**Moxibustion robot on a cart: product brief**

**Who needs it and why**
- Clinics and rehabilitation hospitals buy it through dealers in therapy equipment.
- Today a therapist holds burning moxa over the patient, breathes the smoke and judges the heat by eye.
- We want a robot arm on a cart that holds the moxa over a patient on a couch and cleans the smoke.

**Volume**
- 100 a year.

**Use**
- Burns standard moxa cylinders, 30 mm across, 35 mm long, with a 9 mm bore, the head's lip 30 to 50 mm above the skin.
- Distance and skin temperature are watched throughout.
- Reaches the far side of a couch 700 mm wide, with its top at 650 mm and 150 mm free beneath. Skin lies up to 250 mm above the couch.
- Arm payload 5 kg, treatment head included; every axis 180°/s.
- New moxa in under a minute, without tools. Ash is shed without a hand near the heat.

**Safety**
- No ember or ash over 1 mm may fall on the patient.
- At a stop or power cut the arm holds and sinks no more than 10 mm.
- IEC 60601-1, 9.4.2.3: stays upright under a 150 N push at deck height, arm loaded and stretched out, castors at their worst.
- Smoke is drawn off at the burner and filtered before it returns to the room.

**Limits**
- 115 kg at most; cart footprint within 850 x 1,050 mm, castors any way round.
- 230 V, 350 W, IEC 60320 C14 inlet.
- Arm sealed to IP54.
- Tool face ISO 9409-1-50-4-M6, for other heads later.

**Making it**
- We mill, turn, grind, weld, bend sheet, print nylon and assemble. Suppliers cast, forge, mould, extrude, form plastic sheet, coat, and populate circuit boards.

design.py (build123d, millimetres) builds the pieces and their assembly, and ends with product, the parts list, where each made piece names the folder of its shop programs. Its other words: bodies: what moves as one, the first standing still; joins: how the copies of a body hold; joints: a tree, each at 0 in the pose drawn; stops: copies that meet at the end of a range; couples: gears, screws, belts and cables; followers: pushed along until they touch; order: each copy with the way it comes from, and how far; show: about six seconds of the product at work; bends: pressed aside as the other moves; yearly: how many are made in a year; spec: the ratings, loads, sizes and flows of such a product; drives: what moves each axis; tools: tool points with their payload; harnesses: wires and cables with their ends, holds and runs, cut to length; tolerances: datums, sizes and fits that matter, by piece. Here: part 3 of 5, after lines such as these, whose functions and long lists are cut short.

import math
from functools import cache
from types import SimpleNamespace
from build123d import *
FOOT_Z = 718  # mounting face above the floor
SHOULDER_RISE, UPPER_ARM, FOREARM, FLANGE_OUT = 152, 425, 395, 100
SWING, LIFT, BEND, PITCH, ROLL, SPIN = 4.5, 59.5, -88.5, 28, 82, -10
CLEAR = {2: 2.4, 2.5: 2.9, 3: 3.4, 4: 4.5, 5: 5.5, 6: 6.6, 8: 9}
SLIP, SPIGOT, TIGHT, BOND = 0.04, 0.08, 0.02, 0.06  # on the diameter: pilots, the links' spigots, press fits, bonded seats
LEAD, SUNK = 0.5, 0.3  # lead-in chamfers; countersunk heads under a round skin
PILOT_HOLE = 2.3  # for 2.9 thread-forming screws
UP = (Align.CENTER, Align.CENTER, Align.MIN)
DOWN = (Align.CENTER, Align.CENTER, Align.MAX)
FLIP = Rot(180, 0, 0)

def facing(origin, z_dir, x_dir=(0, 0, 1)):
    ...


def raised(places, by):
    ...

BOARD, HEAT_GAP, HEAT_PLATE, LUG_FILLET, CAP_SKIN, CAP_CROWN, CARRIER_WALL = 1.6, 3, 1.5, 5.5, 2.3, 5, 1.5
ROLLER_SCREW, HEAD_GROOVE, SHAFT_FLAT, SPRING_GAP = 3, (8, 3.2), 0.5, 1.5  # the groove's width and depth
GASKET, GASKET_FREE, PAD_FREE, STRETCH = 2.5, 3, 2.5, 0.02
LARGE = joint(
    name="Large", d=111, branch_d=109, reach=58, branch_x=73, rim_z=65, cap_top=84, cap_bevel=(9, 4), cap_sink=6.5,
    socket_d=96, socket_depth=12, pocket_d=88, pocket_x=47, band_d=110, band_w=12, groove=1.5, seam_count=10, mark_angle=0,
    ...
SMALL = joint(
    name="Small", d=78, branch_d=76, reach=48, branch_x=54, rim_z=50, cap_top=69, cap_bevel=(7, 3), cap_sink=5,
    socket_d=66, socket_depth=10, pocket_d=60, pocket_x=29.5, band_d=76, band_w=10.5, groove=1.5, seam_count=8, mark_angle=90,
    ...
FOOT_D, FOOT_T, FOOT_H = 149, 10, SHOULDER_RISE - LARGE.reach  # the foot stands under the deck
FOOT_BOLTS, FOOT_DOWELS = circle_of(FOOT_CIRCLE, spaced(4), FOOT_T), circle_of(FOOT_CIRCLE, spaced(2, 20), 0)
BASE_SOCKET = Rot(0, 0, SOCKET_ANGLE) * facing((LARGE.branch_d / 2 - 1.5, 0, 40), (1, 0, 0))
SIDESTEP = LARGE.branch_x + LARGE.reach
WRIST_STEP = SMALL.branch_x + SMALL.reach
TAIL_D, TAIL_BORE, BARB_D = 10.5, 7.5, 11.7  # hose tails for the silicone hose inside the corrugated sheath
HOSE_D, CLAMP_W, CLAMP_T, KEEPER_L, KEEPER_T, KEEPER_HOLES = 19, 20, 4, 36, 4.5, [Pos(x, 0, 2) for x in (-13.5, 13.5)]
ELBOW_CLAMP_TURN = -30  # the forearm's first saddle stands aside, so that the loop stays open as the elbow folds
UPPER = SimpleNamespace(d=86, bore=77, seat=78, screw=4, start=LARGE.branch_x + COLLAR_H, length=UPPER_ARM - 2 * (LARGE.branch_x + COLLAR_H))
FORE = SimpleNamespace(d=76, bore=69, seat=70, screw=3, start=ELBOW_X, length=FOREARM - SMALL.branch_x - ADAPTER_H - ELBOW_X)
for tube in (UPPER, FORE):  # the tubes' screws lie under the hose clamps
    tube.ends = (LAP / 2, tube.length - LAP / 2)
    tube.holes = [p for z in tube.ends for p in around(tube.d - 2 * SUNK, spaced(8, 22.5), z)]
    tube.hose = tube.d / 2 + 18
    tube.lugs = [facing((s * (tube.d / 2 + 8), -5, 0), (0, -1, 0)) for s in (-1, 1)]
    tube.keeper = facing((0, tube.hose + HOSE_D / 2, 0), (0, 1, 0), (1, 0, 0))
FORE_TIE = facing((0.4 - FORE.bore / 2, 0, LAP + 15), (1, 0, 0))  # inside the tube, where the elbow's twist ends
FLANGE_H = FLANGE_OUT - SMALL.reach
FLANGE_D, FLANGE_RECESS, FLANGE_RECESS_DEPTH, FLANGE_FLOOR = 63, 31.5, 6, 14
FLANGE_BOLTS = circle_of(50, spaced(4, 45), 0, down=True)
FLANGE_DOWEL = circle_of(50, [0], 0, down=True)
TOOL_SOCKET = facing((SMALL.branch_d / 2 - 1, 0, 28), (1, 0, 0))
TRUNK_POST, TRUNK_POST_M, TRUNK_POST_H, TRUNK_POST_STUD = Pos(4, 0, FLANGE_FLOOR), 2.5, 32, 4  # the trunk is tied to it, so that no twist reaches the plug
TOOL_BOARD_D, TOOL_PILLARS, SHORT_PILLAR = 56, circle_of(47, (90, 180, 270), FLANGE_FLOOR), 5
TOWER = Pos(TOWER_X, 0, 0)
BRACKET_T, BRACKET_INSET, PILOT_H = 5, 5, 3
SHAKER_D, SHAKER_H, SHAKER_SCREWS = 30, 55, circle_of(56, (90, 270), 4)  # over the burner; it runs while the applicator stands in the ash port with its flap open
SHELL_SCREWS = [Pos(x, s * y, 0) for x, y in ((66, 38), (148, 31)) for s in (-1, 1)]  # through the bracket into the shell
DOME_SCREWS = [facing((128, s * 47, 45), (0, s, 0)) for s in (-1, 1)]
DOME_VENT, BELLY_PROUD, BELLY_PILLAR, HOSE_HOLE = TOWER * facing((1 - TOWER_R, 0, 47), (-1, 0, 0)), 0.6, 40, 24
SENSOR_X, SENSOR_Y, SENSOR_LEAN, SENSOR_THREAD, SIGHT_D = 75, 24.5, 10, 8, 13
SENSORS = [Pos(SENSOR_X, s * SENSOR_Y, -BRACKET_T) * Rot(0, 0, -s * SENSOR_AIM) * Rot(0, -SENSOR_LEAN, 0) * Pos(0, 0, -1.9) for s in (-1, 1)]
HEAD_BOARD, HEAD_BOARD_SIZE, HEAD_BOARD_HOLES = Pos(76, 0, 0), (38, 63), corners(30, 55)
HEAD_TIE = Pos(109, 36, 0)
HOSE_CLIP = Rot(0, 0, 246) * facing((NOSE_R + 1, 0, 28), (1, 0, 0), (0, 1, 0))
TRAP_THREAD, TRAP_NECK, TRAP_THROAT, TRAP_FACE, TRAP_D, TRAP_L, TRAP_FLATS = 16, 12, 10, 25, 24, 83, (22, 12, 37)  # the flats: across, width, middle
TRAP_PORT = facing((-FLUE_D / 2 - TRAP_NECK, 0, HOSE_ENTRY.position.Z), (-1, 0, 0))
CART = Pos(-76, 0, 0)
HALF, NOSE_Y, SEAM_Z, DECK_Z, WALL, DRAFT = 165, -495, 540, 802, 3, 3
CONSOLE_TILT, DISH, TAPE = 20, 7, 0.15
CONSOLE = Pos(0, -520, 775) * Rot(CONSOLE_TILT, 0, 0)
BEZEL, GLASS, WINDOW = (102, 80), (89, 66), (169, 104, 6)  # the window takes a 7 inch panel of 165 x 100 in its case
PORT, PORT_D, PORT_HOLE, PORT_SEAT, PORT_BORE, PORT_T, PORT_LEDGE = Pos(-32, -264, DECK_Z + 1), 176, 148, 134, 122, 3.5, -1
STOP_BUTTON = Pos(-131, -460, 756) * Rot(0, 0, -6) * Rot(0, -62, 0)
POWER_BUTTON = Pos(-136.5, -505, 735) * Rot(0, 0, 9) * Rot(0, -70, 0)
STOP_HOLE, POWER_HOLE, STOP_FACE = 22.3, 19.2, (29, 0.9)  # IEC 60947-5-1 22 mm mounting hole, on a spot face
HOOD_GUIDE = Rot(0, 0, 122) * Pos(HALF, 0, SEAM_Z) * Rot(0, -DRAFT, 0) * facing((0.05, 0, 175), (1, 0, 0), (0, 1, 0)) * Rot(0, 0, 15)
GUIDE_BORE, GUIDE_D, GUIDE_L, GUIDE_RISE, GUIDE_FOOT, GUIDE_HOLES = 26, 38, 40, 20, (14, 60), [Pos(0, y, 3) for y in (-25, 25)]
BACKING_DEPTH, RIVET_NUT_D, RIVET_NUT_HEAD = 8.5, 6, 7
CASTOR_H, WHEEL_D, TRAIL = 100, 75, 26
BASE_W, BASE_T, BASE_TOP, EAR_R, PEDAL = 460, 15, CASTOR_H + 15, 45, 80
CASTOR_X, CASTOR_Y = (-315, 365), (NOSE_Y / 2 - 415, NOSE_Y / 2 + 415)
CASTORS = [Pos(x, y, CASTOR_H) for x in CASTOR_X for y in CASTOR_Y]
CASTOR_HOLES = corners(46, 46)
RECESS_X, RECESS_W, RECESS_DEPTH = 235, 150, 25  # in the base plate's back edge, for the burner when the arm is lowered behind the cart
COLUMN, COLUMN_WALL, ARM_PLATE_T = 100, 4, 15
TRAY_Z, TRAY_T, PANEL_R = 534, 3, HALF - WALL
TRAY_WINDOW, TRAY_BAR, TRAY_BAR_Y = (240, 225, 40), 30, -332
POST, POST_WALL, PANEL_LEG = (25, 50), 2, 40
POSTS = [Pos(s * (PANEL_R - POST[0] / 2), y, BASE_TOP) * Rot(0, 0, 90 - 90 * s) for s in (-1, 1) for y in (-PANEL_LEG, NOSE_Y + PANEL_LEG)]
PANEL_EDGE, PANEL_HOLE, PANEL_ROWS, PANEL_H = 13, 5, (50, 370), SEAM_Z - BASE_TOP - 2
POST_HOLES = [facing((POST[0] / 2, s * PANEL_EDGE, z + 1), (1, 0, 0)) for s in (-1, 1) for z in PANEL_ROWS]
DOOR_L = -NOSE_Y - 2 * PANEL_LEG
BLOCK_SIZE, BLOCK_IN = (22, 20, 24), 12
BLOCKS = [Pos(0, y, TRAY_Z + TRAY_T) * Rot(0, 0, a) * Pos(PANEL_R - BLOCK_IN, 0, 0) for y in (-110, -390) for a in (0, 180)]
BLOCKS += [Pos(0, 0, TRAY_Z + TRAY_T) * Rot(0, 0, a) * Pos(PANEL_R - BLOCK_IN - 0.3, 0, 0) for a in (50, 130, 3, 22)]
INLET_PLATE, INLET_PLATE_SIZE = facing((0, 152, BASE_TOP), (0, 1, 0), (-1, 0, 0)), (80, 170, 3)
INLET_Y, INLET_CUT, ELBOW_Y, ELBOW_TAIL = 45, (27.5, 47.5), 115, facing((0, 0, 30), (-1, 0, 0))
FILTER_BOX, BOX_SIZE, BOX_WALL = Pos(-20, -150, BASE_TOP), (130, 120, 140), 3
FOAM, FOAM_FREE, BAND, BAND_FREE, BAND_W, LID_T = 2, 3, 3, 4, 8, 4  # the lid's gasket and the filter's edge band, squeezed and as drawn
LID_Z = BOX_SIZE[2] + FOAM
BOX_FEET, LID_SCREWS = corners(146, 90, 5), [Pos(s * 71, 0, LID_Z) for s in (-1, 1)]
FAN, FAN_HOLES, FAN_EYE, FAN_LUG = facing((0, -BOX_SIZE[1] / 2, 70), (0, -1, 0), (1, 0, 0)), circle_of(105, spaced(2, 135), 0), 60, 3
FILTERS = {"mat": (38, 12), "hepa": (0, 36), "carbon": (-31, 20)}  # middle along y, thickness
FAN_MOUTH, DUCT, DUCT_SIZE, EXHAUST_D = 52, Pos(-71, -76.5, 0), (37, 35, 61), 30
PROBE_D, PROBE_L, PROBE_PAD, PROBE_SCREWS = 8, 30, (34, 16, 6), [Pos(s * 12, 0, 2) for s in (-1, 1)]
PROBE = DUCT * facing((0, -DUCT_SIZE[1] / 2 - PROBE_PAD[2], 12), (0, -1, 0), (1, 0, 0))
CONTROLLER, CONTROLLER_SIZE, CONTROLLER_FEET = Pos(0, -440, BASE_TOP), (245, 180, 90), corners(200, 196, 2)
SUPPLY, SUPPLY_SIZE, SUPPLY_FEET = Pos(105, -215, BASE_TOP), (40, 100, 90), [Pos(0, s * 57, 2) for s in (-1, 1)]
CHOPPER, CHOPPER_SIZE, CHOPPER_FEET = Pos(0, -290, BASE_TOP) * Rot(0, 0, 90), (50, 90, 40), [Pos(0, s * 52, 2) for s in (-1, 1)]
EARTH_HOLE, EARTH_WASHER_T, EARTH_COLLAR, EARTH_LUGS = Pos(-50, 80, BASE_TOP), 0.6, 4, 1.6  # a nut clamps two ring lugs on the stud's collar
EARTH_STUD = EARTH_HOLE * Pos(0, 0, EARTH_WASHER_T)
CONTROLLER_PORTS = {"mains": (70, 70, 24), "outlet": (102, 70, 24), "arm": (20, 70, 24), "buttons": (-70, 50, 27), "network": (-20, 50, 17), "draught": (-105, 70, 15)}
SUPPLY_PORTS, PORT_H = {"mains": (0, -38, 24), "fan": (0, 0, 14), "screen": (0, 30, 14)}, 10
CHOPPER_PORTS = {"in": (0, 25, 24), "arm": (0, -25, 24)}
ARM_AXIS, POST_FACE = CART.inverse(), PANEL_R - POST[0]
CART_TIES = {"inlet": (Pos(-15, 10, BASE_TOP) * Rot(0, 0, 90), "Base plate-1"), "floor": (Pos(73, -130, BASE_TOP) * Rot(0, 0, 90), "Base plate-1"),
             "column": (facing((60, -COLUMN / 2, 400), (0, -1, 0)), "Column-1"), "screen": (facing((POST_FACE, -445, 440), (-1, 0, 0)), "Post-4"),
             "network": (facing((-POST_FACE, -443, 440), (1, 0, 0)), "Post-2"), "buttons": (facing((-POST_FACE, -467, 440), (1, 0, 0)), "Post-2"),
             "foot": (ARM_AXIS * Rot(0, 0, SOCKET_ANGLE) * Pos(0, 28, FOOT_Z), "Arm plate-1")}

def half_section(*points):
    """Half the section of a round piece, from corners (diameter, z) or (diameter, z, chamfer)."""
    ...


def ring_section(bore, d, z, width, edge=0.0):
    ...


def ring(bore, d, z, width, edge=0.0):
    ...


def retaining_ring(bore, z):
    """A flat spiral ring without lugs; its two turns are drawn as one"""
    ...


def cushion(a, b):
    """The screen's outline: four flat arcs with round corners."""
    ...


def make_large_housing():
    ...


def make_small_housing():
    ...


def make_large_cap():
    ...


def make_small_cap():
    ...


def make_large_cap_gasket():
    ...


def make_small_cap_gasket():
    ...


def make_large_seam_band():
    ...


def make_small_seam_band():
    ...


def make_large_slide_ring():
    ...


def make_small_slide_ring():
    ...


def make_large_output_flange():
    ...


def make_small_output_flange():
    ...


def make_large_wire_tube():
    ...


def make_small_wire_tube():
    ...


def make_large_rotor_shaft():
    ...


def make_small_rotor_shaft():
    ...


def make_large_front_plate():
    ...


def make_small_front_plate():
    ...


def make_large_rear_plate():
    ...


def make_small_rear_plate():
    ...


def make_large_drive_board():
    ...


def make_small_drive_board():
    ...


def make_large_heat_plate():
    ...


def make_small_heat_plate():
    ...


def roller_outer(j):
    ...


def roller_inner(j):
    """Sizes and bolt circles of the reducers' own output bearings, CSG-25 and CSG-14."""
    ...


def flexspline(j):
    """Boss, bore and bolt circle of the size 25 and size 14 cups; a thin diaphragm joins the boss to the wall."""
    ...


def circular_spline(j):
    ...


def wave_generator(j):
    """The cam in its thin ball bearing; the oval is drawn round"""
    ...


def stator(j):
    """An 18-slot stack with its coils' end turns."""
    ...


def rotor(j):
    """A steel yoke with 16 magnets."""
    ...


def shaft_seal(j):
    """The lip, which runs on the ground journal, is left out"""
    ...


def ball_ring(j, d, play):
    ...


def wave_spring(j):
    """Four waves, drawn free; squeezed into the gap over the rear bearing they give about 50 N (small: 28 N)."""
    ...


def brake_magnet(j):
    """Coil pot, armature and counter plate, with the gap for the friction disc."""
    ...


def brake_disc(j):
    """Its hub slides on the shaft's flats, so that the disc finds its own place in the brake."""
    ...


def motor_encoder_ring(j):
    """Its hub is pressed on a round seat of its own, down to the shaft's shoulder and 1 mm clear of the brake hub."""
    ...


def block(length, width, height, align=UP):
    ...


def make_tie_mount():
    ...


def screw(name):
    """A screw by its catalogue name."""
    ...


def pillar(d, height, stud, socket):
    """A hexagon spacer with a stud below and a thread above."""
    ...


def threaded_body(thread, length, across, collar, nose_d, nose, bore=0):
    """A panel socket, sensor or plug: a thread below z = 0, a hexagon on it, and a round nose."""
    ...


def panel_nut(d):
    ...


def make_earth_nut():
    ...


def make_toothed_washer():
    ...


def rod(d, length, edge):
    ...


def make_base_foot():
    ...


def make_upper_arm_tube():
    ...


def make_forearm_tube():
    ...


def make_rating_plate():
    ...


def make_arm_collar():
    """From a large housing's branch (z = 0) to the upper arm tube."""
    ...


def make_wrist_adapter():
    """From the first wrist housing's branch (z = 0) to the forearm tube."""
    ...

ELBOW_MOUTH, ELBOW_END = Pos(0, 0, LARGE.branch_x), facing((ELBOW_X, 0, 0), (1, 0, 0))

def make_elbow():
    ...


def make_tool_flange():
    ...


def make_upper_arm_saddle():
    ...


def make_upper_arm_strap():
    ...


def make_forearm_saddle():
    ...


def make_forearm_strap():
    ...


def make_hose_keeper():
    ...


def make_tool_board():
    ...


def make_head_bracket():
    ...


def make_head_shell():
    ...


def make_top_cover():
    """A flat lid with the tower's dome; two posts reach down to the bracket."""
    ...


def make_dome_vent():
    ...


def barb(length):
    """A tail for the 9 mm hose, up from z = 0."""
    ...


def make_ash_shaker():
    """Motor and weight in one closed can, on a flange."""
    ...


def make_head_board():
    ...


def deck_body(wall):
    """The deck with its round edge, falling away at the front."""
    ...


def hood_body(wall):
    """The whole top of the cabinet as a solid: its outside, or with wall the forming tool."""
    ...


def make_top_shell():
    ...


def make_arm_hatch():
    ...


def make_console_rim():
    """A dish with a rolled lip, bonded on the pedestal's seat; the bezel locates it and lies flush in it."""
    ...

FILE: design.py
def make_shell_block():
    """Bonded inside a shell's rim, and screwed to the tray from below; the chamfer clears the panel under the seam."""
    depth, width, height = BLOCK_SIZE
    lean = height * math.tan(math.radians(DRAFT))
    with BuildPart() as part:
        with BuildSketch(Plane.XZ) as side:
            Polygon((BLOCK_IN - depth, 0), (BLOCK_IN + 0.1, 0), (BLOCK_IN + 0.1 - lean, height), (BLOCK_IN - depth, height), align=None)
            chamfer(side.vertices().sort_by(Axis.X)[-1], SEAM_Z - TRAY_Z - TRAY_T)
        extrude(amount=width / 2, both=True)
        Hole(1.6)
    return part.part


def make_button_backing():
    """Bonded behind the stop button's spot face: it takes a blow on the knob, and gives the nut a flat seat."""
    with BuildPart() as part:
        Cylinder(22, BACKING_DEPTH, align=DOWN)
        add(Pos(0, 0, -0.1) * STOP_BUTTON.inverse() * hood_body(WALL), mode=Mode.INTERSECT)
        Hole(STOP_HOLE / 2 + 0.2)
    return part.part


def make_clip_backing():
    """Bonded inside the top shell, for the hose guide's screws."""
    with BuildPart() as part:
        Box(*GUIDE_FOOT, BACKING_DEPTH, align=DOWN)
        add(Pos(0, 0, -0.1) * HOOD_GUIDE.inverse() * deck_body(WALL), mode=Mode.INTERSECT)
        with Locations(*GUIDE_HOLES):
            Hole(PILOT_HOLE / 2)
    return part.part


def make_hose_guide():
    with BuildPart() as part:
        with BuildSketch(Plane.XZ), Locations((0, GUIDE_RISE)):
            Circle(GUIDE_D / 2)
            Circle(GUIDE_BORE / 2, mode=Mode.SUBTRACT)
        extrude(amount=GUIDE_L / 2, both=True)
        fillet(part.edges().filter_by(GeomType.CIRCLE).group_by(SortBy.RADIUS)[0], 4)
        with BuildSketch():
            RectangleRounded(*GUIDE_FOOT, 2)
        extrude(amount=GUIDE_HOLES[0].position.Z)
        with Locations(*GUIDE_HOLES):
            Hole(CLEAR[3] / 2)
    return part.part


def make_screen_bezel():
    with BuildPart() as part:
        with BuildSketch():
            add(cushion(*BEZEL))
            add(cushion(GLASS[0] + 1, GLASS[1] + 1), mode=Mode.SUBTRACT)
        extrude(amount=2)
    return part.part


ASH_T, ASH_DEPTH = 0.6, 95  # so deep that the diaphragm's petals swing clear over the striker in the cup
# A tongue round the diaphragm's rim buttons into a groove over the ash cup's flange, and holds it against the drag of the leaving sleeve
PORT_GROOVE_D, PORT_GROOVE_W, PORT_GROOVE_Z = 143, 2.5, PORT_LEDGE + ASH_T


def port_ring_blank():
    with BuildPart() as part:
        revolve(half_section((PORT_BORE, -8, LEAD), (PORT_HOLE - 1, -8, 1), (PORT_HOLE - 1, 0), (PORT_D, 0, 0.3), (PORT_D, 2, LEAD), (PORT_D - 12, PORT_T), (PORT_SEAT, PORT_T, LEAD),
                             (PORT_SEAT, PORT_LEDGE), (PORT_BORE, PORT_LEDGE, 2.5)), Axis.Z)
    return part.part


def make_port_ring():
    with BuildPart() as part:
        add(port_ring_blank())
        revolve(ring_section(PORT_BORE, PORT_GROOVE_D, PORT_GROOVE_Z, PORT_GROOVE_W), Axis.Z, mode=Mode.SUBTRACT)
    return part.part


FUNNEL_D, FUNNEL_DEPTH, FUNNEL_HOLE, FUNNEL_T, SLIT = 114, 20, 12, 2, 1.6
PETAL_T = 1.4  # thin, so that the sleeve's lip folds the petals down and outward, away from the hot cup
FUNNEL_RIM, FUNNEL_BEAD = PORT_SEAT - 0.2, 1.5  # the rim is thickened, and carries the tongue
FUNNEL_TONGUE_D, FUNNEL_TONGUE_TOP = PORT_GROOVE_D - 1, PORT_GROOVE_W - 0.2 - FUNNEL_BEAD


def funnel_slits():
    with BuildSketch(Plane.XY.offset(FUNNEL_T + 1)) as slits:
        for angle in (48, 108, 168):
            SlotOverall(FUNNEL_D - 6, SLIT, rotation=angle)
    return slits.sketch


def make_port_diaphragm():
    with BuildPart() as part:
        revolve(half_section((FUNNEL_HOLE, FUNNEL_T - PETAL_T - FUNNEL_DEPTH), (FUNNEL_D, FUNNEL_T - PETAL_T), (FUNNEL_D + 3, -FUNNEL_BEAD), (FUNNEL_TONGUE_D, -FUNNEL_BEAD, LEAD),
                             (FUNNEL_TONGUE_D, FUNNEL_TONGUE_TOP), (FUNNEL_RIM, FUNNEL_TONGUE_TOP), (FUNNEL_RIM, FUNNEL_T), (FUNNEL_D, FUNNEL_T),
                             (FUNNEL_HOLE, FUNNEL_T - FUNNEL_DEPTH)), Axis.Z)
        extrude(funnel_slits(), -FUNNEL_DEPTH - 5, mode=Mode.SUBTRACT)
    return part.part


# The applicator dips through the diaphragm's petals, and over a tube that stands in the ash cup: its rim opens the flap, and the ash falls inside it
STRIKER_D, STRIKER_WALL, STRIKER_H = 64, 1.5, 45


def ash_cup_line():
    """The cup's inside, from the middle of its floor to the rim."""
    with BuildLine(Plane.XZ) as line:
        FilletPolyline((0, 0), (50, 0), (60, ASH_DEPTH), (PORT_SEAT / 2 - 0.6, ASH_DEPTH), radius=3)
    return line.wire()


def make_ash_cup():
    shift = ASH_T * math.tan(math.atan2(ASH_DEPTH, 10) / 2)
    with BuildPart() as part:
        with BuildSketch(Plane.XZ) as wall:
            Polygon((0, -ASH_T), (50 + shift, -ASH_T), (60 + shift, ASH_DEPTH - ASH_T), (PORT_SEAT / 2 - 0.6, ASH_DEPTH - ASH_T), (PORT_SEAT / 2 - 0.6, ASH_DEPTH),
                    (60, ASH_DEPTH), (50, 0), (0, 0), align=None)
            for x, radius in ((50, 3), (50 + shift, 3 + ASH_T), (60, 3), (60 + shift, 3 - ASH_T)):
                fillet([v for v in wall.vertices() if abs(v.X - x) < 0.001], radius)
        revolve(axis=Axis.Z)
    return part.part


def make_ash_striker():
    return ring(STRIKER_D - 2 * STRIKER_WALL, STRIKER_D, 0, STRIKER_H)


def end_panel():
    """A half round with two straight legs; its foot is z = 0."""
    with BuildPart() as part:
        with BuildSketch():
            with Locations((0, -100)):
                SlotCenterToCenter(200, 2 * HALF, rotation=90)
                SlotCenterToCenter(200, 2 * PANEL_R, rotation=90, mode=Mode.SUBTRACT)
            with Locations((0, 0.5 - PANEL_LEG)):
                Rectangle(400, 400, align=(Align.CENTER, Align.MIN), mode=Mode.INTERSECT)
        extrude(amount=PANEL_H)
        with Locations(*[facing((0, PANEL_EDGE - PANEL_LEG, z), (1, 0, 0)) for z in PANEL_ROWS]):
            Hole(PANEL_HOLE / 2)
    return part.part


REAR_WINDOW = (64, 135, 83)  # width, height, height of its middle; it passes over the hose elbow


def make_front_panel():
    return end_panel()


def make_rear_panel():
    width, height, middle = REAR_WINDOW
    angle = math.degrees(width / (PANEL_R + WALL / 2))
    with BuildPart() as part:
        add(end_panel())
        revolve(Rot(0, 0, 90 - angle / 2) * ring_section(2 * PANEL_R - 2, 2 * HALF + 2, middle - height / 2, height), Axis.Z, angle, mode=Mode.SUBTRACT)
    return part.part


def make_side_door():
    with BuildPart() as part:
        with BuildSketch():
            Rectangle(DOOR_L - 1, PANEL_H, align=(Align.CENTER, Align.MIN))
            with Locations(*[(s * (DOOR_L / 2 - PANEL_EDGE), z) for s in (-1, 1) for z in PANEL_ROWS]):
                Circle(PANEL_HOLE / 2, mode=Mode.SUBTRACT)
            with Locations((0, 85)), GridLocations(90, 14, 3, 6):
                SlotOverall(74, 5, mode=Mode.SUBTRACT)
        extrude(amount=WALL)
    return part.part


# ================================================================ Cart: frame and fittings
BASE_TAPS = {6: [c * Pos(0, 0, BASE_T) * p for c in CASTORS for p in CASTOR_HOLES],
             5: [EARTH_HOLE] + [at * Pos(p.position.X, p.position.Y) for at, feet in ((FILTER_BOX, BOX_FEET), (CONTROLLER, CONTROLLER_FEET), (SUPPLY, SUPPLY_FEET),
                                                                                     (CHOPPER, CHOPPER_FEET)) for p in feet]}


def base_plate_blank():
    with BuildPart() as part:
        with BuildSketch(Plane.XY.offset(CASTOR_H)) as plan:
            with Locations((0, NOSE_Y / 2)):
                Rectangle(BASE_W, CASTOR_Y[1] - CASTOR_Y[0])
            with Locations(*[(sum(CASTOR_X) / 2, y) for y in CASTOR_Y]):
                SlotCenterToCenter(CASTOR_X[1] - CASTOR_X[0], 2 * EAR_R)
            fillet([v for v in plan.vertices() if abs(abs(v.X) - BASE_W / 2) < 0.01], 25)
            with Locations((RECESS_X, CASTOR_Y[1] + EAR_R)):
                Rectangle(RECESS_W, 2 * RECESS_DEPTH, mode=Mode.SUBTRACT)
            fillet([v for v in plan.vertices() if abs(abs(v.X - RECESS_X) - RECESS_W / 2) < 0.01], 10)
        extrude(amount=BASE_T)
        with Locations(FILTER_BOX * DUCT):
            Hole(EXHAUST_D / 2)
        for d, places in BASE_TAPS.items():
            with Locations(*places):
                Hole(d / 2)
    return part.part


def make_base_plate():
    with BuildPart() as part:
        add(base_plate_blank())
        chamfer([e for f in part.faces().filter_by(Plane.XY) for e in f.outer_wire().edges()], LEAD)
        under, top = (part.faces().sort_by(Axis.Z)[k].inner_wires() for k in (0, -1))
        inboard = [w for w in (*under, *top) if CASTOR_Y[0] + EAR_R < w.center().Y < CASTOR_Y[1] - EAR_R]
        chamfer([w.edge() for w in top if w not in inboard] + [w.edge() for w in under if w in inboard], LEAD)  # the holes' open mouths
    return part.part


def box_tube(width, depth, wall, length):
    with BuildPart() as part:
        with BuildSketch():
            RectangleRounded(width, depth, 2 * wall)
            RectangleRounded(width - 2 * wall, depth - 2 * wall, wall, mode=Mode.SUBTRACT)
        extrude(amount=length)
    return part.part


def make_column():
    return box_tube(COLUMN, COLUMN, COLUMN_WALL, FOOT_Z - ARM_PLATE_T - BASE_TOP)


def make_post():
    with BuildPart() as part:
        add(box_tube(*POST, POST_WALL, TRAY_Z - BASE_TOP))
        with Locations(*POST_HOLES):
            CounterSinkHole(RIVET_NUT_D / 2, RIVET_NUT_HEAD / 2, 2 * POST_WALL, 90)
    return part.part


def make_rivet_nut():
    """As set: a flush head, and the bulge behind the post's wall."""
    d, under = RIVET_NUT_D, -POST_WALL
    with BuildPart() as part:
        revolve(half_section((4, 0), (RIVET_NUT_HEAD, 0), (d, (d - RIVET_NUT_HEAD) / 2), (d, under), (d + 2, under), (d + 2, under - 1), (d, under - 1), (d, -8.5, 0.3), (4, -8.5)), Axis.Z)
    return part.part


def make_arm_plate():
    with BuildPart() as part:
        Cylinder(FOOT_D / 2, ARM_PLATE_T, align=DOWN)
        Hole(20)  # vents the welded column
        with Locations(*FOOT_BOLTS, *FOOT_DOWELS):
            Hole(4)
    return part.part


def make_tray():
    with BuildPart() as part:
        with BuildSketch():
            with Locations((0, NOSE_Y / 2)):
                SlotCenterToCenter(-NOSE_Y, 2 * PANEL_R - 1, rotation=90)
            with Locations(ARM_AXIS):
                RectangleRounded(COLUMN + 3, COLUMN + 3, 2 * COLUMN_WALL, mode=Mode.SUBTRACT)
            with Locations((0, TRAY_BAR_Y)):
                with GridLocations(0, TRAY_WINDOW[1] + TRAY_BAR, 1, 2):
                    RectangleRounded(*TRAY_WINDOW, mode=Mode.SUBTRACT)
        extrude(amount=TRAY_T)
        with Locations(*raised(BLOCKS, -TRAY_Z)):
            Hole(2.75)
    return part.part


def make_inlet_plate():
    width, height, thickness = INLET_PLATE_SIZE
    with BuildPart() as part:
        with BuildSketch() as plate:
            Rectangle(width, height, align=(Align.CENTER, Align.MIN))
            fillet(plate.vertices().group_by(Axis.Y)[-1], 8)
            with Locations((0, INLET_Y)):
                Rectangle(*INLET_CUT, mode=Mode.SUBTRACT)  # IEC 60320 C14 inlet with fuse and switch
            with Locations((0, ELBOW_Y)):
                Circle(10.25, mode=Mode.SUBTRACT)
        extrude(amount=thickness)
        with Locations(*INLET_SCREWS):
            Hole(1.5)
    return part.part


INLET_SCREWS = [Pos(s * 20, INLET_Y, INLET_PLATE_SIZE[2]) for s in (-1, 1)]
BOX_SPIGOT = facing((20, BOX_SIZE[1] / 2, ELBOW_Y), (0, 1, 0))


def make_filter_box():
    width, length, height = BOX_SIZE
    with BuildPart() as part:
        with BuildSketch():
            RectangleRounded(width, length, 6)
        extrude(amount=height)
        with BuildSketch(Plane.XY.offset(height)):
            SlotCenterToCenter(2 * LID_SCREWS[1].position.X, 10)
        extrude(amount=-20)
        with Locations(*LID_SCREWS):
            Cylinder(4.5, FOAM, align=DOWN)  # the lid stops here
        with BuildSketch():
            with Locations(*[(0, p.position.Y) for p in BOX_FEET[:2]]):
                SlotOverall(width + 32, 16)
        extrude(amount=BOX_FEET[0].position.Z)
        with BuildSketch(Plane.XY.offset(BOX_WALL)):
            RectangleRounded(width - 2 * BOX_WALL, length - 2 * BOX_WALL, 3)
            # Ribs guide the filters
            with Locations(*[(s * width / 2, rib) for rib in {y + e * (t / 2 + 1.5) for y, t in FILTERS.values() for e in (-1, 1)} for s in (-1, 1)]):
                Rectangle(2 * BOX_WALL + 12, 2, mode=Mode.SUBTRACT)
        extrude(amount=height, mode=Mode.SUBTRACT)
        # A lead-in for the HEPA filter's band
        with BuildSketch(Plane.XZ.offset(-FILTERS["hepa"][0])):
            with Locations((0, height)):
                Trapezoid(width - BOX_WALL, 5, 70, rotation=180, align=(Align.CENTER, Align.MIN))
        extrude(amount=BAND_W, both=True, mode=Mode.SUBTRACT)
        # A duct takes the fan's air down through the base plate
        with Locations(DUCT):
            Box(*DUCT_SIZE, align=UP)
            Box(EXHAUST_D, EXHAUST_D, DUCT_SIZE[2] - BOX_WALL, align=UP, mode=Mode.SUBTRACT)
            with Locations((EXHAUST_D / 2, 0, DUCT_SIZE[2] - BOX_WALL)):
                Box(10, EXHAUST_D, 36, align=DOWN, mode=Mode.SUBTRACT)
        with Locations(PROBE):
            Box(*PROBE_PAD, align=DOWN)
            Hole(PROBE_D / 2 + 0.25, 10)
            with Locations(*PROBE_SCREWS):
                Hole(PILOT_HOLE / 2, 12)
        with Locations(BOX_SPIGOT):
            add(barb(20))
            Hole(TAIL_BORE / 2, BOX_WALL + 1)
        with Locations(FAN):
            Hole(FAN_EYE / 2, BOX_WALL + 1)
        with Locations(*[FAN * p for p in FAN_HOLES]):
            Cylinder(4.5, 16, align=DOWN)
            Hole(1.6, 14)
        with Locations(*LID_SCREWS):
            Hole(1.6, 14)
        with Locations(*BOX_FEET):
            Hole(CLEAR[5] / 2, 6)
    return part.part


def make_filter_lid():
    with BuildPart() as part:
        with BuildSketch():
            RectangleRounded(*BOX_SIZE[:2], 6)
            SlotCenterToCenter(2 * LID_SCREWS[1].position.X, 16)
        extrude(amount=LID_T)
        with Locations(*raised(LID_SCREWS, -LID_Z)):
            Hole(2.4)
    return part.part


def make_lid_gasket():
    with BuildPart() as part:
        with BuildSketch():
            RectangleRounded(*BOX_SIZE[:2], 6)
        extrude(amount=FOAM_FREE)
    return part.part


FILTER_W, FILTER_H = BOX_SIZE[0] - 2 * BOX_WALL, BOX_SIZE[2] - BOX_WALL


def make_hepa_filter():
    depth = FILTERS["hepa"][1]
    with BuildPart() as part:
        Box(FILTER_W - 2 * BAND, depth, FILTER_H - BAND, align=DOWN)
        with Locations((0, depth / 2, -3)):
            Box(40, 12, 2, align=(Align.CENTER, Align.MIN, Align.MAX))  # with the mat out, two fingers hook under this tab
    return part.part


def make_filter_band():
    with BuildPart() as part:
        Box(FILTER_W + 2 * (BAND_FREE - BAND), BAND_W, FILTER_H + BAND_FREE - BAND, align=DOWN)
        add(make_hepa_filter(), mode=Mode.SUBTRACT)
    return part.part


def make_fan():
    """A radial blower: its eye faces the box, its outlet the box's duct. It draws about 30 litres a minute through the hose."""
    with BuildPart() as part:
        with BuildSketch():
            Circle(45)
            with Locations((0, -50)):
                Rectangle(FAN_MOUTH, 40, align=(Align.MAX, Align.MIN))
        extrude(amount=33)
        with BuildSketch():
            SlotCenterPoint((0, 0), FAN_HOLES[0].position, 10)
        extrude(amount=FAN_LUG)
        revolve(ring_section(36, FAN_EYE, 0, 31), Axis.Z, mode=Mode.SUBTRACT)
        with Locations((-10, -12, 2)):
            Box(45, 36, 29, align=(Align.MAX, Align.MAX, Align.MIN), mode=Mode.SUBTRACT)
        with Locations(*FAN_HOLES):
            Hole(2.25)
    return part.part


def make_draught_sensor():
    with BuildPart() as part:
        revolve(half_section((0, -28), (PROBE_D, -28, 1), (PROBE_D, 0), (PROBE_D + 4, 0), (PROBE_D + 4, PROBE_L, 1), (0, PROBE_L)), Axis.Z)
        with BuildSketch():
            SlotOverall(*PROBE_PAD[:2])
        extrude(amount=PROBE_SCREWS[0].position.Z)
        with Locations(*PROBE_SCREWS):
            Hole(CLEAR[3] / 2)
    return part.part


def cased_unit(size, feet, ports):
    """A bought unit in a sheet case, with a flange for its screws."""
    with BuildPart() as part:
        Box(*size, align=UP)
        fillet(part.edges().filter_by(Axis.Z), 3)
        Box(size[0], size[1] + 30, 2, align=UP)
        for x, y, length in ports.values():
            with Locations((x, y, size[2])):
                Box(length, 15, PORT_H, align=UP)
        with Locations(*feet):
            Hole(CLEAR[5] / 2, 2)
    return part.part


def make_touchscreen():
    with BuildPart() as part:
        extrude(cushion(*GLASS), 2)
        with BuildSketch():
            RectangleRounded(WINDOW[0] - 1, WINDOW[1] - 1, WINDOW[2] - 1)
        extrude(amount=-30)
    return part.part


def make_mains_inlet():
    with BuildPart() as part:
        with BuildSketch():
            RectangleRounded(32, 56, 2)
            SlotOverall(48, 12)
        extrude(amount=2.5)
        Box(INLET_CUT[0] - 0.5, INLET_CUT[1] - 0.5, 24, align=DOWN)
        with Locations((0, -10, 2.5)):
            Box(24, 17, 17, align=DOWN, mode=Mode.SUBTRACT)
        with Locations((0, 16, 2.5)):
            Box(19, 12, 3, align=UP)
        with Locations(*[(p.position.X, 0) for p in INLET_SCREWS]):
            Hole(CLEAR[3] / 2)
    return part.part


def make_bulkhead_elbow():
    """An M20 bulkhead with a straight hose tail inside and a level one outside."""
    with BuildPart() as part:
        revolve(half_section((0, -12), (20, -12), (20, 0), (26, 0), (26, 4), (22, 4), (22, 42), (0, 42)), Axis.Z)
        with Locations(Pos(0, 0, -12) * FLIP):
            add(barb(20))
        with Locations(ELBOW_TAIL):
            add(barb(30))
            Cylinder(TAIL_BORE / 2, 30, align=UP, mode=Mode.SUBTRACT)
        with Locations((0, 0, 38)):
            Cylinder(TAIL_BORE / 2 + 0.1, 70, align=DOWN, mode=Mode.SUBTRACT)
    return part.part


def button_body(thread, bezel, length):
    with BuildPart() as part:
        revolve(half_section((0, -length), (thread - 3, -length), (thread - 3, -12), (thread, -12), (thread, 0), (bezel, 0), (bezel, 2, 0.8), (thread - 6, 2),
                             (thread - 6, -8), (0, -8)), Axis.Z)
    return part.part


def make_stop_knob():
    with BuildPart() as part:
        revolve(half_section((0, -5), (15.8, -5), (15.8, 5), (30, 5), (30, 12), (0, 12)), Axis.Z)
        fillet(part.edges().sort_by(Axis.Z)[-1], 4)
    return part.part

def make_castor_plate():
    with BuildPart() as part:
        with BuildSketch():
            RectangleRounded(62, 62, 6)
        extrude(amount=-3)
        revolve(half_section((0, -3), (44, -3), (44, -9), (12, -9), (12, -15.2), (20, -15.2), (20, -18), (0, -18)), Axis.Z)
        with Locations(*CASTOR_HOLES):
            Hole(CLEAR[6] / 2, 3)
    return part.part


AXLE = facing((0, TRAIL, WHEEL_D / 2 - CASTOR_H), (1, 0, 0))


def make_castor_fork():
    low = AXLE.position.Z
    with BuildPart() as part:
        with BuildSketch(Plane.YZ):
            Polygon((-22, -9.1), (-22, -20), (TRAIL - 8, low - 8), (TRAIL + 10, low - 8), (TRAIL + 10, -15), (PEDAL, -22), (PEDAL, -19), (TRAIL + 4, -9.1), align=None)  # with its brake pedal
        extrude(amount=17, both=True)
        with Locations((0, 0, -15.1)):
            Box(28, 2 * TRAIL + 22, 70, align=DOWN, mode=Mode.SUBTRACT)
        Cylinder(6.05, 16, align=DOWN, mode=Mode.SUBTRACT)
        with Locations(AXLE):
            Cylinder(4, 38)
    return part.part


def make_castor_wheel():
    with BuildPart() as part:
        revolve(half_section((8.1, -13.9), (20, -13.9), (20, -9), (56, -9), (58, -12), (WHEEL_D, -12, 3), (WHEEL_D, 12, 3), (58, 12), (56, 9), (20, 9), (20, 13.9), (8.1, 13.9)), Axis.Z)
    return part.part


# ================================================================ Where everything stands
FOOT = Pos(0, 0, FOOT_Z)
SHOULDER = FOOT * Pos(0, 0, SHOULDER_RISE) * Rot(0, 0, SWING)
UPPER_LINK = SHOULDER * Rot(90, 0, 0) * Rot(0, 0, LIFT) * Pos(0, 0, SIDESTEP)
FORE_LINK = UPPER_LINK * Pos(UPPER_ARM, 0, -SIDESTEP) * Rot(0, 0, BEND)
WRIST_1 = FORE_LINK * Pos(FOREARM, 0, WRIST_STEP) * Rot(0, 0, PITCH)
WRIST_2 = WRIST_1 * Pos(WRIST_STEP, 0, 0) * Rot(ROLL - 180, 0, 0)
HEAD = WRIST_2 * Pos(0, 0, -FLANGE_OUT) * Rot(0, 0, SPIN)
BURNER, CLIP, GUIDE = HEAD * TOWER, HEAD * HOSE_CLIP, CART * HOOD_GUIDE
TRAP_TAIL = BURNER * TRAP_PORT * Pos(0, 0, TRAP_L)
ABOUT = Rot(0, 0, 180)
SIZES = [LARGE] * 3 + [SMALL] * 3
HOUSINGS = [SHOULDER * Rot(0, 0, -90), UPPER_LINK, UPPER_LINK * Pos(UPPER_ARM, 0, 0) * ABOUT,
            FORE_LINK * Pos(FOREARM, 0, 0) * Rot(0, 180, 0), WRIST_1 * Rot(0, -90, 0) * ABOUT, WRIST_2 * ABOUT]
BRANCHES = [h * j.branch for h, j in zip(HOUSINGS, SIZES)]
# The mouth that takes each joint's output flange
MOUTHS = [FOOT * Pos(0, 0, FOOT_H), BRANCHES[0], FORE_LINK * ELBOW_MOUTH, BRANCHES[4], BRANCHES[5], HEAD * Pos(0, 0, FLANGE_H)]
OUTPUTS = [m * Pos(0, 0, j.reach) for m, j in zip(MOUTHS, SIZES)]
LARGE.at, LARGE.out, LARGE.mouths, LARGE.seams = HOUSINGS[:3], OUTPUTS[:3], MOUTHS[:3], [*MOUTHS[:2], *BRANCHES[1:3], MOUTHS[2]]
SMALL.at, SMALL.out, SMALL.mouths, SMALL.seams = HOUSINGS[3:], OUTPUTS[3:], MOUTHS[3:], [BRANCHES[3], *MOUTHS[3:]]
for tube, link in ((UPPER, UPPER_LINK), (FORE, FORE_LINK)):
    tube.at = link * facing((tube.start, 0, 0), (1, 0, 0), (0, 0, -1))
    tube.clamps = [tube.at * Pos(0, 0, z) for z in tube.ends]
FORE.clamps[0] *= Rot(0, 0, ELBOW_CLAMP_TURN)
KEEPERS = [c * t.keeper for t in (UPPER, FORE) for c in t.clamps]
SCREEN = CART * CONSOLE * Pos(0, 0, TAPE - DISH)
STOP, POWER = CART * STOP_BUTTON * Pos(0, 0, -STOP_FACE[1]), CART * POWER_BUTTON * Pos(0, 0, 0.3)
INLET, BULKHEAD = (CART * INLET_PLATE * Pos(0, y, INLET_PLATE_SIZE[2]) for y in (INLET_Y, ELBOW_Y))
BOX, WHEELS = CART * FILTER_BOX, [CART * c for c in CASTORS]

# The arm's screws are of class 12.9 or, if countersunk, 10.9; all metal threads of arm and head are set with thread lock
SCREWS = {
    "Large bearing screw": "ISO4762 M3x25", "Small bearing screw": "ISO4762 M3x22", "Large output screw": "ISO4762 M8x16", "Small output screw": "ISO4762 M4x12",
    "Large cup screw": "ISO4762 M6x12", "Small cup screw": "ISO4762 M4x8",
    "Large spline screw": "ISO4762 M4x25", "Small spline screw": "ISO4762 M3x16", "Large brake screw": "ISO4762 M3x20", "Small brake screw": "ISO4762 M2.5x16",
    "Large board screw": "ISO4762 M3x10", "Small board screw": "ISO4762 M2.5x10", "Large cap screw": "ISO4762 M3x20", "Small cap screw": "ISO4762 M2.5x20",
    "Large seam screw": "ISO10642 M4x12", "Small seam screw": "ISO10642 M3x8", "Upper arm screw": "ISO10642 M4x12", "Forearm screw": "ISO10642 M3x8",
    "Foot bolt": "ISO4762 M8x25", "Tool board screw": "ISO4762 M3x5", "Head board screw": "ISO4762 M3x5", "Flange bolt": "ISO4762 M6x12",
    "Chamber screw": "ISO4762 M4x20", "Cup screw": "ISO4762 M3x20", "Shell screw": "TAPPING 2.9x16", "Belly screw": "ISO7045 M3x12", "Clip screw": "TAPPING 2.2x9.5",
    "Clamp screw": "TAPPING 2.9x13", "Keeper screw": "TAPPING 2.9x9.5", "Castor bolt": "ISO7380 M6x12", "Box screw": "ISO4762 M5x12",
    "Controller screw": "ISO4762 M5x12", "Supply screw": "ISO4762 M5x12", "Chopper screw": "ISO4762 M5x12", "Fan screw": "TAPPING 4.2x16", "Lid screw": "TAPPING 4.2x16",
    "Block screw": "TAPPING 4.2x16", "Inlet screw": "ISO4762 M3x6", "Panel screw": "ISO7380 M4x10", "Dome screw": "TAPPING 2.9x9.5",
    "Shaker screw": "ISO4762 M3x8", "Probe screw": "TAPPING 2.9x9.5", "Guide screw": "TAPPING 2.9x13", "Hinge screw": "ISO4762 M2x4",
}


def each(frames, piece, places=(Pos(),)):
    """A copy at each place in each frame."""
    return [frame * place * piece for frame in frames for place in places]


def screws(name, frames, places):
    return each(frames, screw(SCREWS[name]), places)


def heights(*zs):
    return [Pos(0, 0, z) for z in zs]


def tie_place(j):
    return facing((j.pocket_x, 0, j.seat_z - 6), (1, 0, 0))


if __name__ == "__main__":
    L, S = LARGE, SMALL
    assembly = Compound(children=[
        CART * make_base_plate(),  # Base plate-1
        Pos(0, 0, BASE_TOP) * make_column(),  # Column-1
        FOOT * make_arm_plate(),  # Arm plate-1
        *each([CART], make_post(), POSTS),  # Post
        *each([CART * p for p in POSTS], make_rivet_nut(), POST_HOLES),  # Rivet nut
        CART * Pos(0, 0, TRAY_Z) * make_tray(),  # Tray-1
        CART * INLET_PLATE * make_inlet_plate(),  # Inlet plate-1
        *each(WHEELS, make_castor_plate()),  # Castor plate
        *each(WHEELS, make_castor_fork()),  # Castor fork
        *each(WHEELS, make_castor_wheel(), [AXLE]),  # Castor wheel
        *screws("Castor bolt", WHEELS, [p * Pos(0, 0, -3) * FLIP for p in CASTOR_HOLES]),  # Castor bolt
        CART * CONTROLLER * cased_unit(CONTROLLER_SIZE, CONTROLLER_FEET, CONTROLLER_PORTS),  # Controller-1
        *screws("Controller screw", [CART * CONTROLLER], CONTROLLER_FEET),  # Controller screw
        CART * SUPPLY * cased_unit(SUPPLY_SIZE, SUPPLY_FEET, SUPPLY_PORTS),  # Power supply-1
        *screws("Supply screw", [CART * SUPPLY], SUPPLY_FEET),  # Supply screw
        CART * CHOPPER * cased_unit(CHOPPER_SIZE, CHOPPER_FEET, CHOPPER_PORTS),  # Brake chopper-1
        *screws("Chopper screw", [CART * CHOPPER], CHOPPER_FEET),  # Chopper screw
        CART * EARTH_STUD * make_toothed_washer(),  # Toothed washer-1
        CART * EARTH_STUD * threaded_body(5, 10, 10, EARTH_COLLAR, 5, 14),  # Earth stud-1
        CART * EARTH_STUD * Pos(0, 0, EARTH_COLLAR + EARTH_LUGS) * make_earth_nut(),  # Earth nut-1
        INLET * make_mains_inlet(),  # Mains inlet-1
        *screws("Inlet screw", [CART * INLET_PLATE], raised(INLET_SCREWS, 2.5)),  # Inlet screw
        BULKHEAD * make_bulkhead_elbow(),  # Bulkhead elbow-1
        BULKHEAD * Pos(0, 0, -INLET_PLATE_SIZE[2]) * panel_nut(20),  # Bulkhead nut-1
        BOX * make_filter_box(),  # Filter box-1
        *screws("Box screw", [BOX], BOX_FEET),  # Box screw
        BOX * Pos(0, FILTERS["mat"][0], BOX_WALL) * block(FILTER_W, FILTERS["mat"][1], FILTER_H),  # Fibre prefilter-1
        BOX * Pos(0, FILTERS["hepa"][0], BOX_SIZE[2]) * make_hepa_filter(),  # HEPA filter-1
        BOX * Pos(0, FILTERS["hepa"][0], BOX_SIZE[2]) * make_filter_band(),  # Filter band-1
        BOX * Pos(0, FILTERS["carbon"][0], BOX_WALL) * block(FILTER_W, FILTERS["carbon"][1], FILTER_H),  # Carbon filter-1
        BOX * Pos(0, 0, LID_Z - FOAM_FREE) * make_lid_gasket(),  # Lid gasket-1
        BOX * Pos(0, 0, LID_Z) * make_filter_lid(),  # Filter lid-1
        *screws("Lid screw", [BOX], raised(LID_SCREWS, LID_T)),  # Lid screw
        BOX * FAN * make_fan(),  # Fan-1
        *screws("Fan screw", [BOX * FAN], raised(FAN_HOLES, FAN_LUG)),  # Fan screw
        BOX * PROBE * make_draught_sensor(),  # Draught sensor-1
        *screws("Probe screw", [BOX * PROBE], PROBE_SCREWS),  # Probe screw
        CART * make_top_shell(),  # Top shell-1
        CART * make_arm_hatch(),  # Arm hatch-1
        CART * CONSOLE * make_console_rim(),  # Console rim-1
        *each([CART], make_shell_block(), BLOCKS),  # Shell block
        *screws("Block screw", [CART], [b * Pos(0, 0, -TRAY_T) * FLIP for b in BLOCKS]),  # Block screw
        CART * STOP_BUTTON * make_button_backing(),  # Button backing-1
        GUIDE * make_clip_backing(),  # Clip backing-1
        GUIDE * make_hose_guide(),  # Hose guide-1
        *screws("Guide screw", [GUIDE], GUIDE_HOLES),  # Guide screw
        SCREEN * make_screen_bezel(),  # Screen bezel-1
        SCREEN * make_touchscreen(),  # Touchscreen-1
        STOP * button_body(22, 28, 30),  # Stop button-1
        STOP * make_stop_knob(),  # Stop knob-1
        CART * STOP_BUTTON * Pos(0, 0, -BACKING_DEPTH) * panel_nut(22),  # Stop button nut-1
        POWER * button_body(19, 22, 26),  # Power button-1
        POWER * Pos(0, 0, -6) * rod(12.8, 8, 0.3),  # Power key-1
        POWER * Pos(0, 0, -3.6) * panel_nut(19),  # Power button nut-1
        CART * PORT * make_port_ring(),  # Port ring-1
        CART * PORT * Pos(0, 0, PORT_LEDGE + ASH_T - ASH_DEPTH) * make_ash_cup(),  # Ash cup-1
        CART * PORT * Pos(0, 0, PORT_LEDGE + ASH_T - ASH_DEPTH) * make_ash_striker(),  # Ash striker-1
        CART * PORT * Pos(0, 0, PORT_GROOVE_Z + FUNNEL_BEAD) * make_port_diaphragm(),  # Port diaphragm-1
        CART * Pos(0, NOSE_Y, BASE_TOP + 1) * ABOUT * make_front_panel(),  # Front panel-1
        CART * Pos(0, 0, BASE_TOP + 1) * make_rear_panel(),  # Rear panel-1
        *each([CART], make_side_door(), [facing((s * PANEL_R, NOSE_Y / 2, BASE_TOP + 1), (s, 0, 0), (0, s, 0)) for s in (-1, 1)]),  # Side door
        *screws("Panel screw", [CART * p for p in POSTS], raised(POST_HOLES, WALL)),  # Panel screw
        *each([FOOT], rod(8, 20, 0.8), raised(FOOT_DOWELS, -12)),  # Foot dowel
        FOOT * make_base_foot(),  # Base foot-1
        *screws("Foot bolt", [FOOT], FOOT_BOLTS),  # Foot bolt
        FOOT * BASE_SOCKET * threaded_body(16, 9, 18, 4, 12, 14, 10),  # Base socket-1
        *each(L.at, make_large_housing()),  # Large housing
        *each(L.at, make_large_cap()),  # Large cap
        *each(L.at, make_large_cap_gasket(), heights(L.rim_z)),  # Large cap gasket
        *each(L.at, ring(L.small_screw + 0.2, L.sleeve_d, 0, GASKET), L.cap_holes),  # Large cap sleeve
        *screws("Large cap screw", L.at, raised(L.cap_holes, L.cap_top - L.cap_sink - L.rim_z)),  # Large cap screw
        *each(L.at, roller_outer(L)),  # Large roller bearing outer
        *each(L.out, roller_inner(L)),  # Large roller bearing inner
        *screws("Large bearing screw", L.at, raised(L.roller_holes, L.roller_w)),  # Large bearing screw
        *each(L.out, make_large_output_flange()),  # Large output flange
        *each(L.out, make_large_wire_tube()),  # Large wire tube
        *each(L.out, flexspline(L)),  # Large flexspline
        *screws("Large cup screw", L.out, L.cup_holes),  # Large cup screw
        *screws("Large output screw", L.out, L.output_holes),  # Large output screw
        *each(L.at, circular_spline(L)),  # Large circular spline
        *each(L.at, wave_generator(L)),  # Large wave generator
        *each(L.at, make_large_front_plate()),  # Large front plate
        *screws("Large spline screw", L.at, L.spline_holes),  # Large spline screw
        *each(L.at, shaft_seal(L)),  # Large shaft seal
        *each(L.at, ball_ring(L, L.ball_bore, 0), heights(L.ball_z, L.rear_ball_z)),  # Large bearing inner
        *each(L.at, ball_ring(L, L.ball_d, 0.08), heights(L.ball_z, L.rear_ball_z)),  # Large bearing outer
        *each(L.at, retaining_ring(L.ball_d, L.ball_top)),  # Large retaining ring
        *each(L.at, make_large_rotor_shaft()),  # Large rotor shaft
        *each(L.at, rotor(L)),  # Large rotor
        *each(L.at, stator(L)),  # Large stator
        *each(L.at, wave_spring(L), heights(L.rear_ball_z + L.ball_w + SPRING_GAP / 2)),  # Large wave spring
        *each(L.at, make_large_rear_plate()),  # Large rear plate
        *each(L.at, pillar(L.small_screw, L.pillar, 5 * L.small_screw - 1, 10), L.pillar_holes),  # Large pillar
        *each(L.at, brake_magnet(L)),  # Large brake
        *each(L.at, brake_disc(L)),  # Large brake disc
        *screws("Large brake screw", L.at, raised(L.brake_holes, L.brake_h)),  # Large brake screw
        *each(L.at, ring(L.tube_d + 0.1, L.shaft_bore + 4 * TIGHT, L.shaft_top - 6, 6, 0.2)),  # Large tube bush
        *each(L.at, motor_encoder_ring(L)),  # Large motor encoder ring
        *each(L.out, ring(L.tube_end, L.inner_ring_d, L.encoder_top - 2.5, 2.5)),  # Large output encoder ring
        *each(L.at, make_large_drive_board(), heights(L.board_z)),  # Large drive board
        *each(L.at, block(8, 9, L.board_z - L.encoder_top - 0.8, DOWN), [L.reader]),  # Large encoder reader
        *each(L.at, ring(CLEAR[L.small_screw], 2 * L.small_screw, 0, HEAT_GAP), raised(L.pillar_holes[2:], L.pillar + BOARD)),  # Large plate spacer
        *each(L.at, make_large_heat_plate(), heights(L.board_top + HEAT_GAP)),  # Large heat plate
        *each(L.at, block(1.5 * L.bridges[2], 2.6 * L.bridges[2], PAD_FREE, DOWN), [Pos(*L.bridges[:2], L.board_top + HEAT_GAP)]),  # Large thermal pad
        *screws("Large board screw", L.at, L.board_screws),  # Large board screw
        *each(L.mouths, make_large_slide_ring()),  # Large slide ring
        *screws("Large seam screw", L.seams, L.seam_holes),  # Large seam screw
        *each(L.seams, make_large_seam_band()),  # Large seam band
        *each(S.at, make_small_housing()),  # Small housing
        *each(S.at, make_small_cap()),  # Small cap
        *each(S.at, make_small_cap_gasket(), heights(S.rim_z)),  # Small cap gasket
        *each(S.at, ring(S.small_screw + 0.2, S.sleeve_d, 0, GASKET), S.cap_holes),  # Small cap sleeve
        *screws("Small cap screw", S.at, raised(S.cap_holes, S.cap_top - S.cap_sink - S.rim_z)),  # Small cap screw
        *each(S.at, roller_outer(S)),  # Small roller bearing outer
        *each(S.out, roller_inner(S)),  # Small roller bearing inner
        *screws("Small bearing screw", S.at, raised(S.roller_holes, S.roller_w)),  # Small bearing screw
        *each(S.out, make_small_output_flange()),  # Small output flange
        *each(S.out, make_small_wire_tube()),  # Small wire tube
        *each(S.out, flexspline(S)),  # Small flexspline
        *screws("Small cup screw", S.out, S.cup_holes),  # Small cup screw
        *screws("Small output screw", S.out, S.output_holes),  # Small output screw
        *each(S.at, circular_spline(S)),  # Small circular spline
        *each(S.at, wave_generator(S)),  # Small wave generator
        *each(S.at, make_small_front_plate()),  # Small front plate
        *screws("Small spline screw", S.at, S.spline_holes),  # Small spline screw
        *each(S.at, shaft_seal(S)),  # Small shaft seal
        *each(S.at, ball_ring(S, S.ball_bore, 0), heights(S.ball_z, S.rear_ball_z)),  # Small bearing inner
        *each(S.at, ball_ring(S, S.ball_d, 0.08), heights(S.ball_z, S.rear_ball_z)),  # Small bearing outer
        *each(S.at, retaining_ring(S.ball_d, S.ball_top)),  # Small retaining ring
        *each(S.at, make_small_rotor_shaft()),  # Small rotor shaft
        *each(S.at, rotor(S)),  # Small rotor
        *each(S.at, stator(S)),  # Small stator
        *each(S.at, wave_spring(S), heights(S.rear_ball_z + S.ball_w + SPRING_GAP / 2)),  # Small wave spring
        *each(S.at, make_small_rear_plate()),  # Small rear plate
        *each(S.at, pillar(S.small_screw, S.pillar, 5 * S.small_screw - 1, 10), S.pillar_holes),  # Small pillar
        *each(S.at, brake_magnet(S)),  # Small brake
        *each(S.at, brake_disc(S)),  # Small brake disc
        *screws("Small brake screw", S.at, raised(S.brake_holes, S.brake_h)),  # Small brake screw
        *each(S.at, ring(S.tube_d + 0.1, S.shaft_bore + 4 * TIGHT, S.shaft_top - 6, 6, 0.2)),  # Small tube bush
        *each(S.at, motor_encoder_ring(S)),  # Small motor encoder ring
        *each(S.out, ring(S.tube_end, S.inner_ring_d, S.encoder_top - 2.5, 2.5)),  # Small output encoder ring
        *each(S.at, make_small_drive_board(), heights(S.board_z)),  # Small drive board
        *each(S.at, block(8, 9, S.board_z - S.encoder_top - 0.8, DOWN), [S.reader]),  # Small encoder reader
        *each(S.at, ring(CLEAR[S.small_screw], 2 * S.small_screw, 0, HEAT_GAP), raised(S.pillar_holes[2:], S.pillar + BOARD)),  # Small plate spacer
        *each(S.at, make_small_heat_plate(), heights(S.board_top + HEAT_GAP)),  # Small heat plate
        *each(S.at, block(1.5 * S.bridges[2], 2.6 * S.bridges[2], PAD_FREE, DOWN), [Pos(*S.bridges[:2], S.board_top + HEAT_GAP)]),  # Small thermal pad
        *screws("Small board screw", S.at, S.board_screws),  # Small board screw
        *each(S.mouths, make_small_slide_ring()),  # Small slide ring
        *screws("Small seam screw", S.seams, S.seam_holes),  # Small seam screw
        *each(S.seams, make_small_seam_band()),  # Small seam band
        *each([at * tie_place(j) for at, j in zip(HOUSINGS, SIZES)] + [CART * p for p, _ in CART_TIES.values()] + [FORE.at * FORE_TIE, HEAD * HEAD_TIE], make_tie_mount()),  # Tie mount
        *each(BRANCHES[1:3], make_arm_collar()),  # Arm collar
        UPPER.at * make_upper_arm_tube(),  # Upper arm tube-1
        UPPER.at * make_rating_plate(),  # Rating plate-1
        *screws("Upper arm screw", [UPPER.at], UPPER.holes),  # Upper arm screw
        FORE_LINK * make_elbow(),  # Elbow-1
        FORE.at * make_forearm_tube(),  # Forearm tube-1
        BRANCHES[3] * make_wrist_adapter(),  # Wrist adapter-1
        *screws("Forearm screw", [FORE.at], FORE.holes),  # Forearm screw
        *each(UPPER.clamps, make_upper_arm_saddle()),  # Upper arm saddle
        *each(UPPER.clamps, make_upper_arm_strap()),  # Upper arm strap
        *each(FORE.clamps, make_forearm_saddle()),  # Forearm saddle
        *each(FORE.clamps, make_forearm_strap()),  # Forearm strap
        *screws("Clamp screw", UPPER.clamps, UPPER.lugs),  # Clamp screw
        *screws("Clamp screw", FORE.clamps, FORE.lugs),  # Clamp screw
        *each(KEEPERS, make_hose_keeper()),  # Hose keeper
        *screws("Keeper screw", KEEPERS, KEEPER_HOLES),  # Keeper screw
        HEAD * make_tool_flange(),  # Tool flange-1
        HEAD * TOOL_SOCKET * threaded_body(10, 7, 12, 2.5, 8, 6, 6),  # Tool socket-1
        *each([HEAD], pillar(3, SHORT_PILLAR, 5, 4), TOOL_PILLARS + [HEAD_BOARD * p for p in HEAD_BOARD_HOLES]),  # Short pillar
        HEAD * TRUNK_POST * pillar(TRUNK_POST_M, TRUNK_POST_H, TRUNK_POST_STUD, 6),  # Trunk post-1
        HEAD * Pos(0, 0, FLANGE_FLOOR + SHORT_PILLAR) * make_tool_board(),  # Tool board-1
        *screws("Tool board screw", [HEAD], raised(TOOL_PILLARS, SHORT_PILLAR + BOARD)),  # Tool board screw
        HEAD * make_head_bracket(),  # Head bracket-1
        HEAD * FLANGE_DOWEL[0] * Pos(0, 0, BRACKET_T - 12) * rod(6, 12, 0.6),  # Flange dowel-1
        *screws("Flange bolt", [HEAD], raised(FLANGE_BOLTS, BRACKET_T)),  # Flange bolt
        HEAD * HEAD_BOARD * Pos(0, 0, SHORT_PILLAR) * make_head_board(),  # Head board-1
        *screws("Head board screw", [HEAD * HEAD_BOARD], raised(HEAD_BOARD_HOLES, SHORT_PILLAR + BOARD)),  # Head board screw
        HEAD * SENSORS[0] * FLIP * threaded_body(12, SENSOR_THREAD, 14, 4, 12, 36, 8),  # Distance sensor-1
        HEAD * SENSORS[1] * FLIP * threaded_body(12, SENSOR_THREAD, 14, 4, 12, 36, 8),  # Infrared thermometer-1
        BURNER * make_ash_shaker(),  # Ash shaker-1
        *screws("Shaker screw", [BURNER], SHAKER_SCREWS),  # Shaker screw
        HEAD * make_head_shell(),  # Head shell-1
        HEAD * make_top_cover(),  # Top cover-1
        HEAD * DOME_VENT * make_dome_vent(),  # Dome vent-1
        *screws("Shell screw", [HEAD], raised(SHELL_SCREWS[:2], 3) + SHELL_SCREWS[2:]),  # Shell screw
        *screws("Dome screw", [HEAD], DOME_SCREWS),  # Dome screw
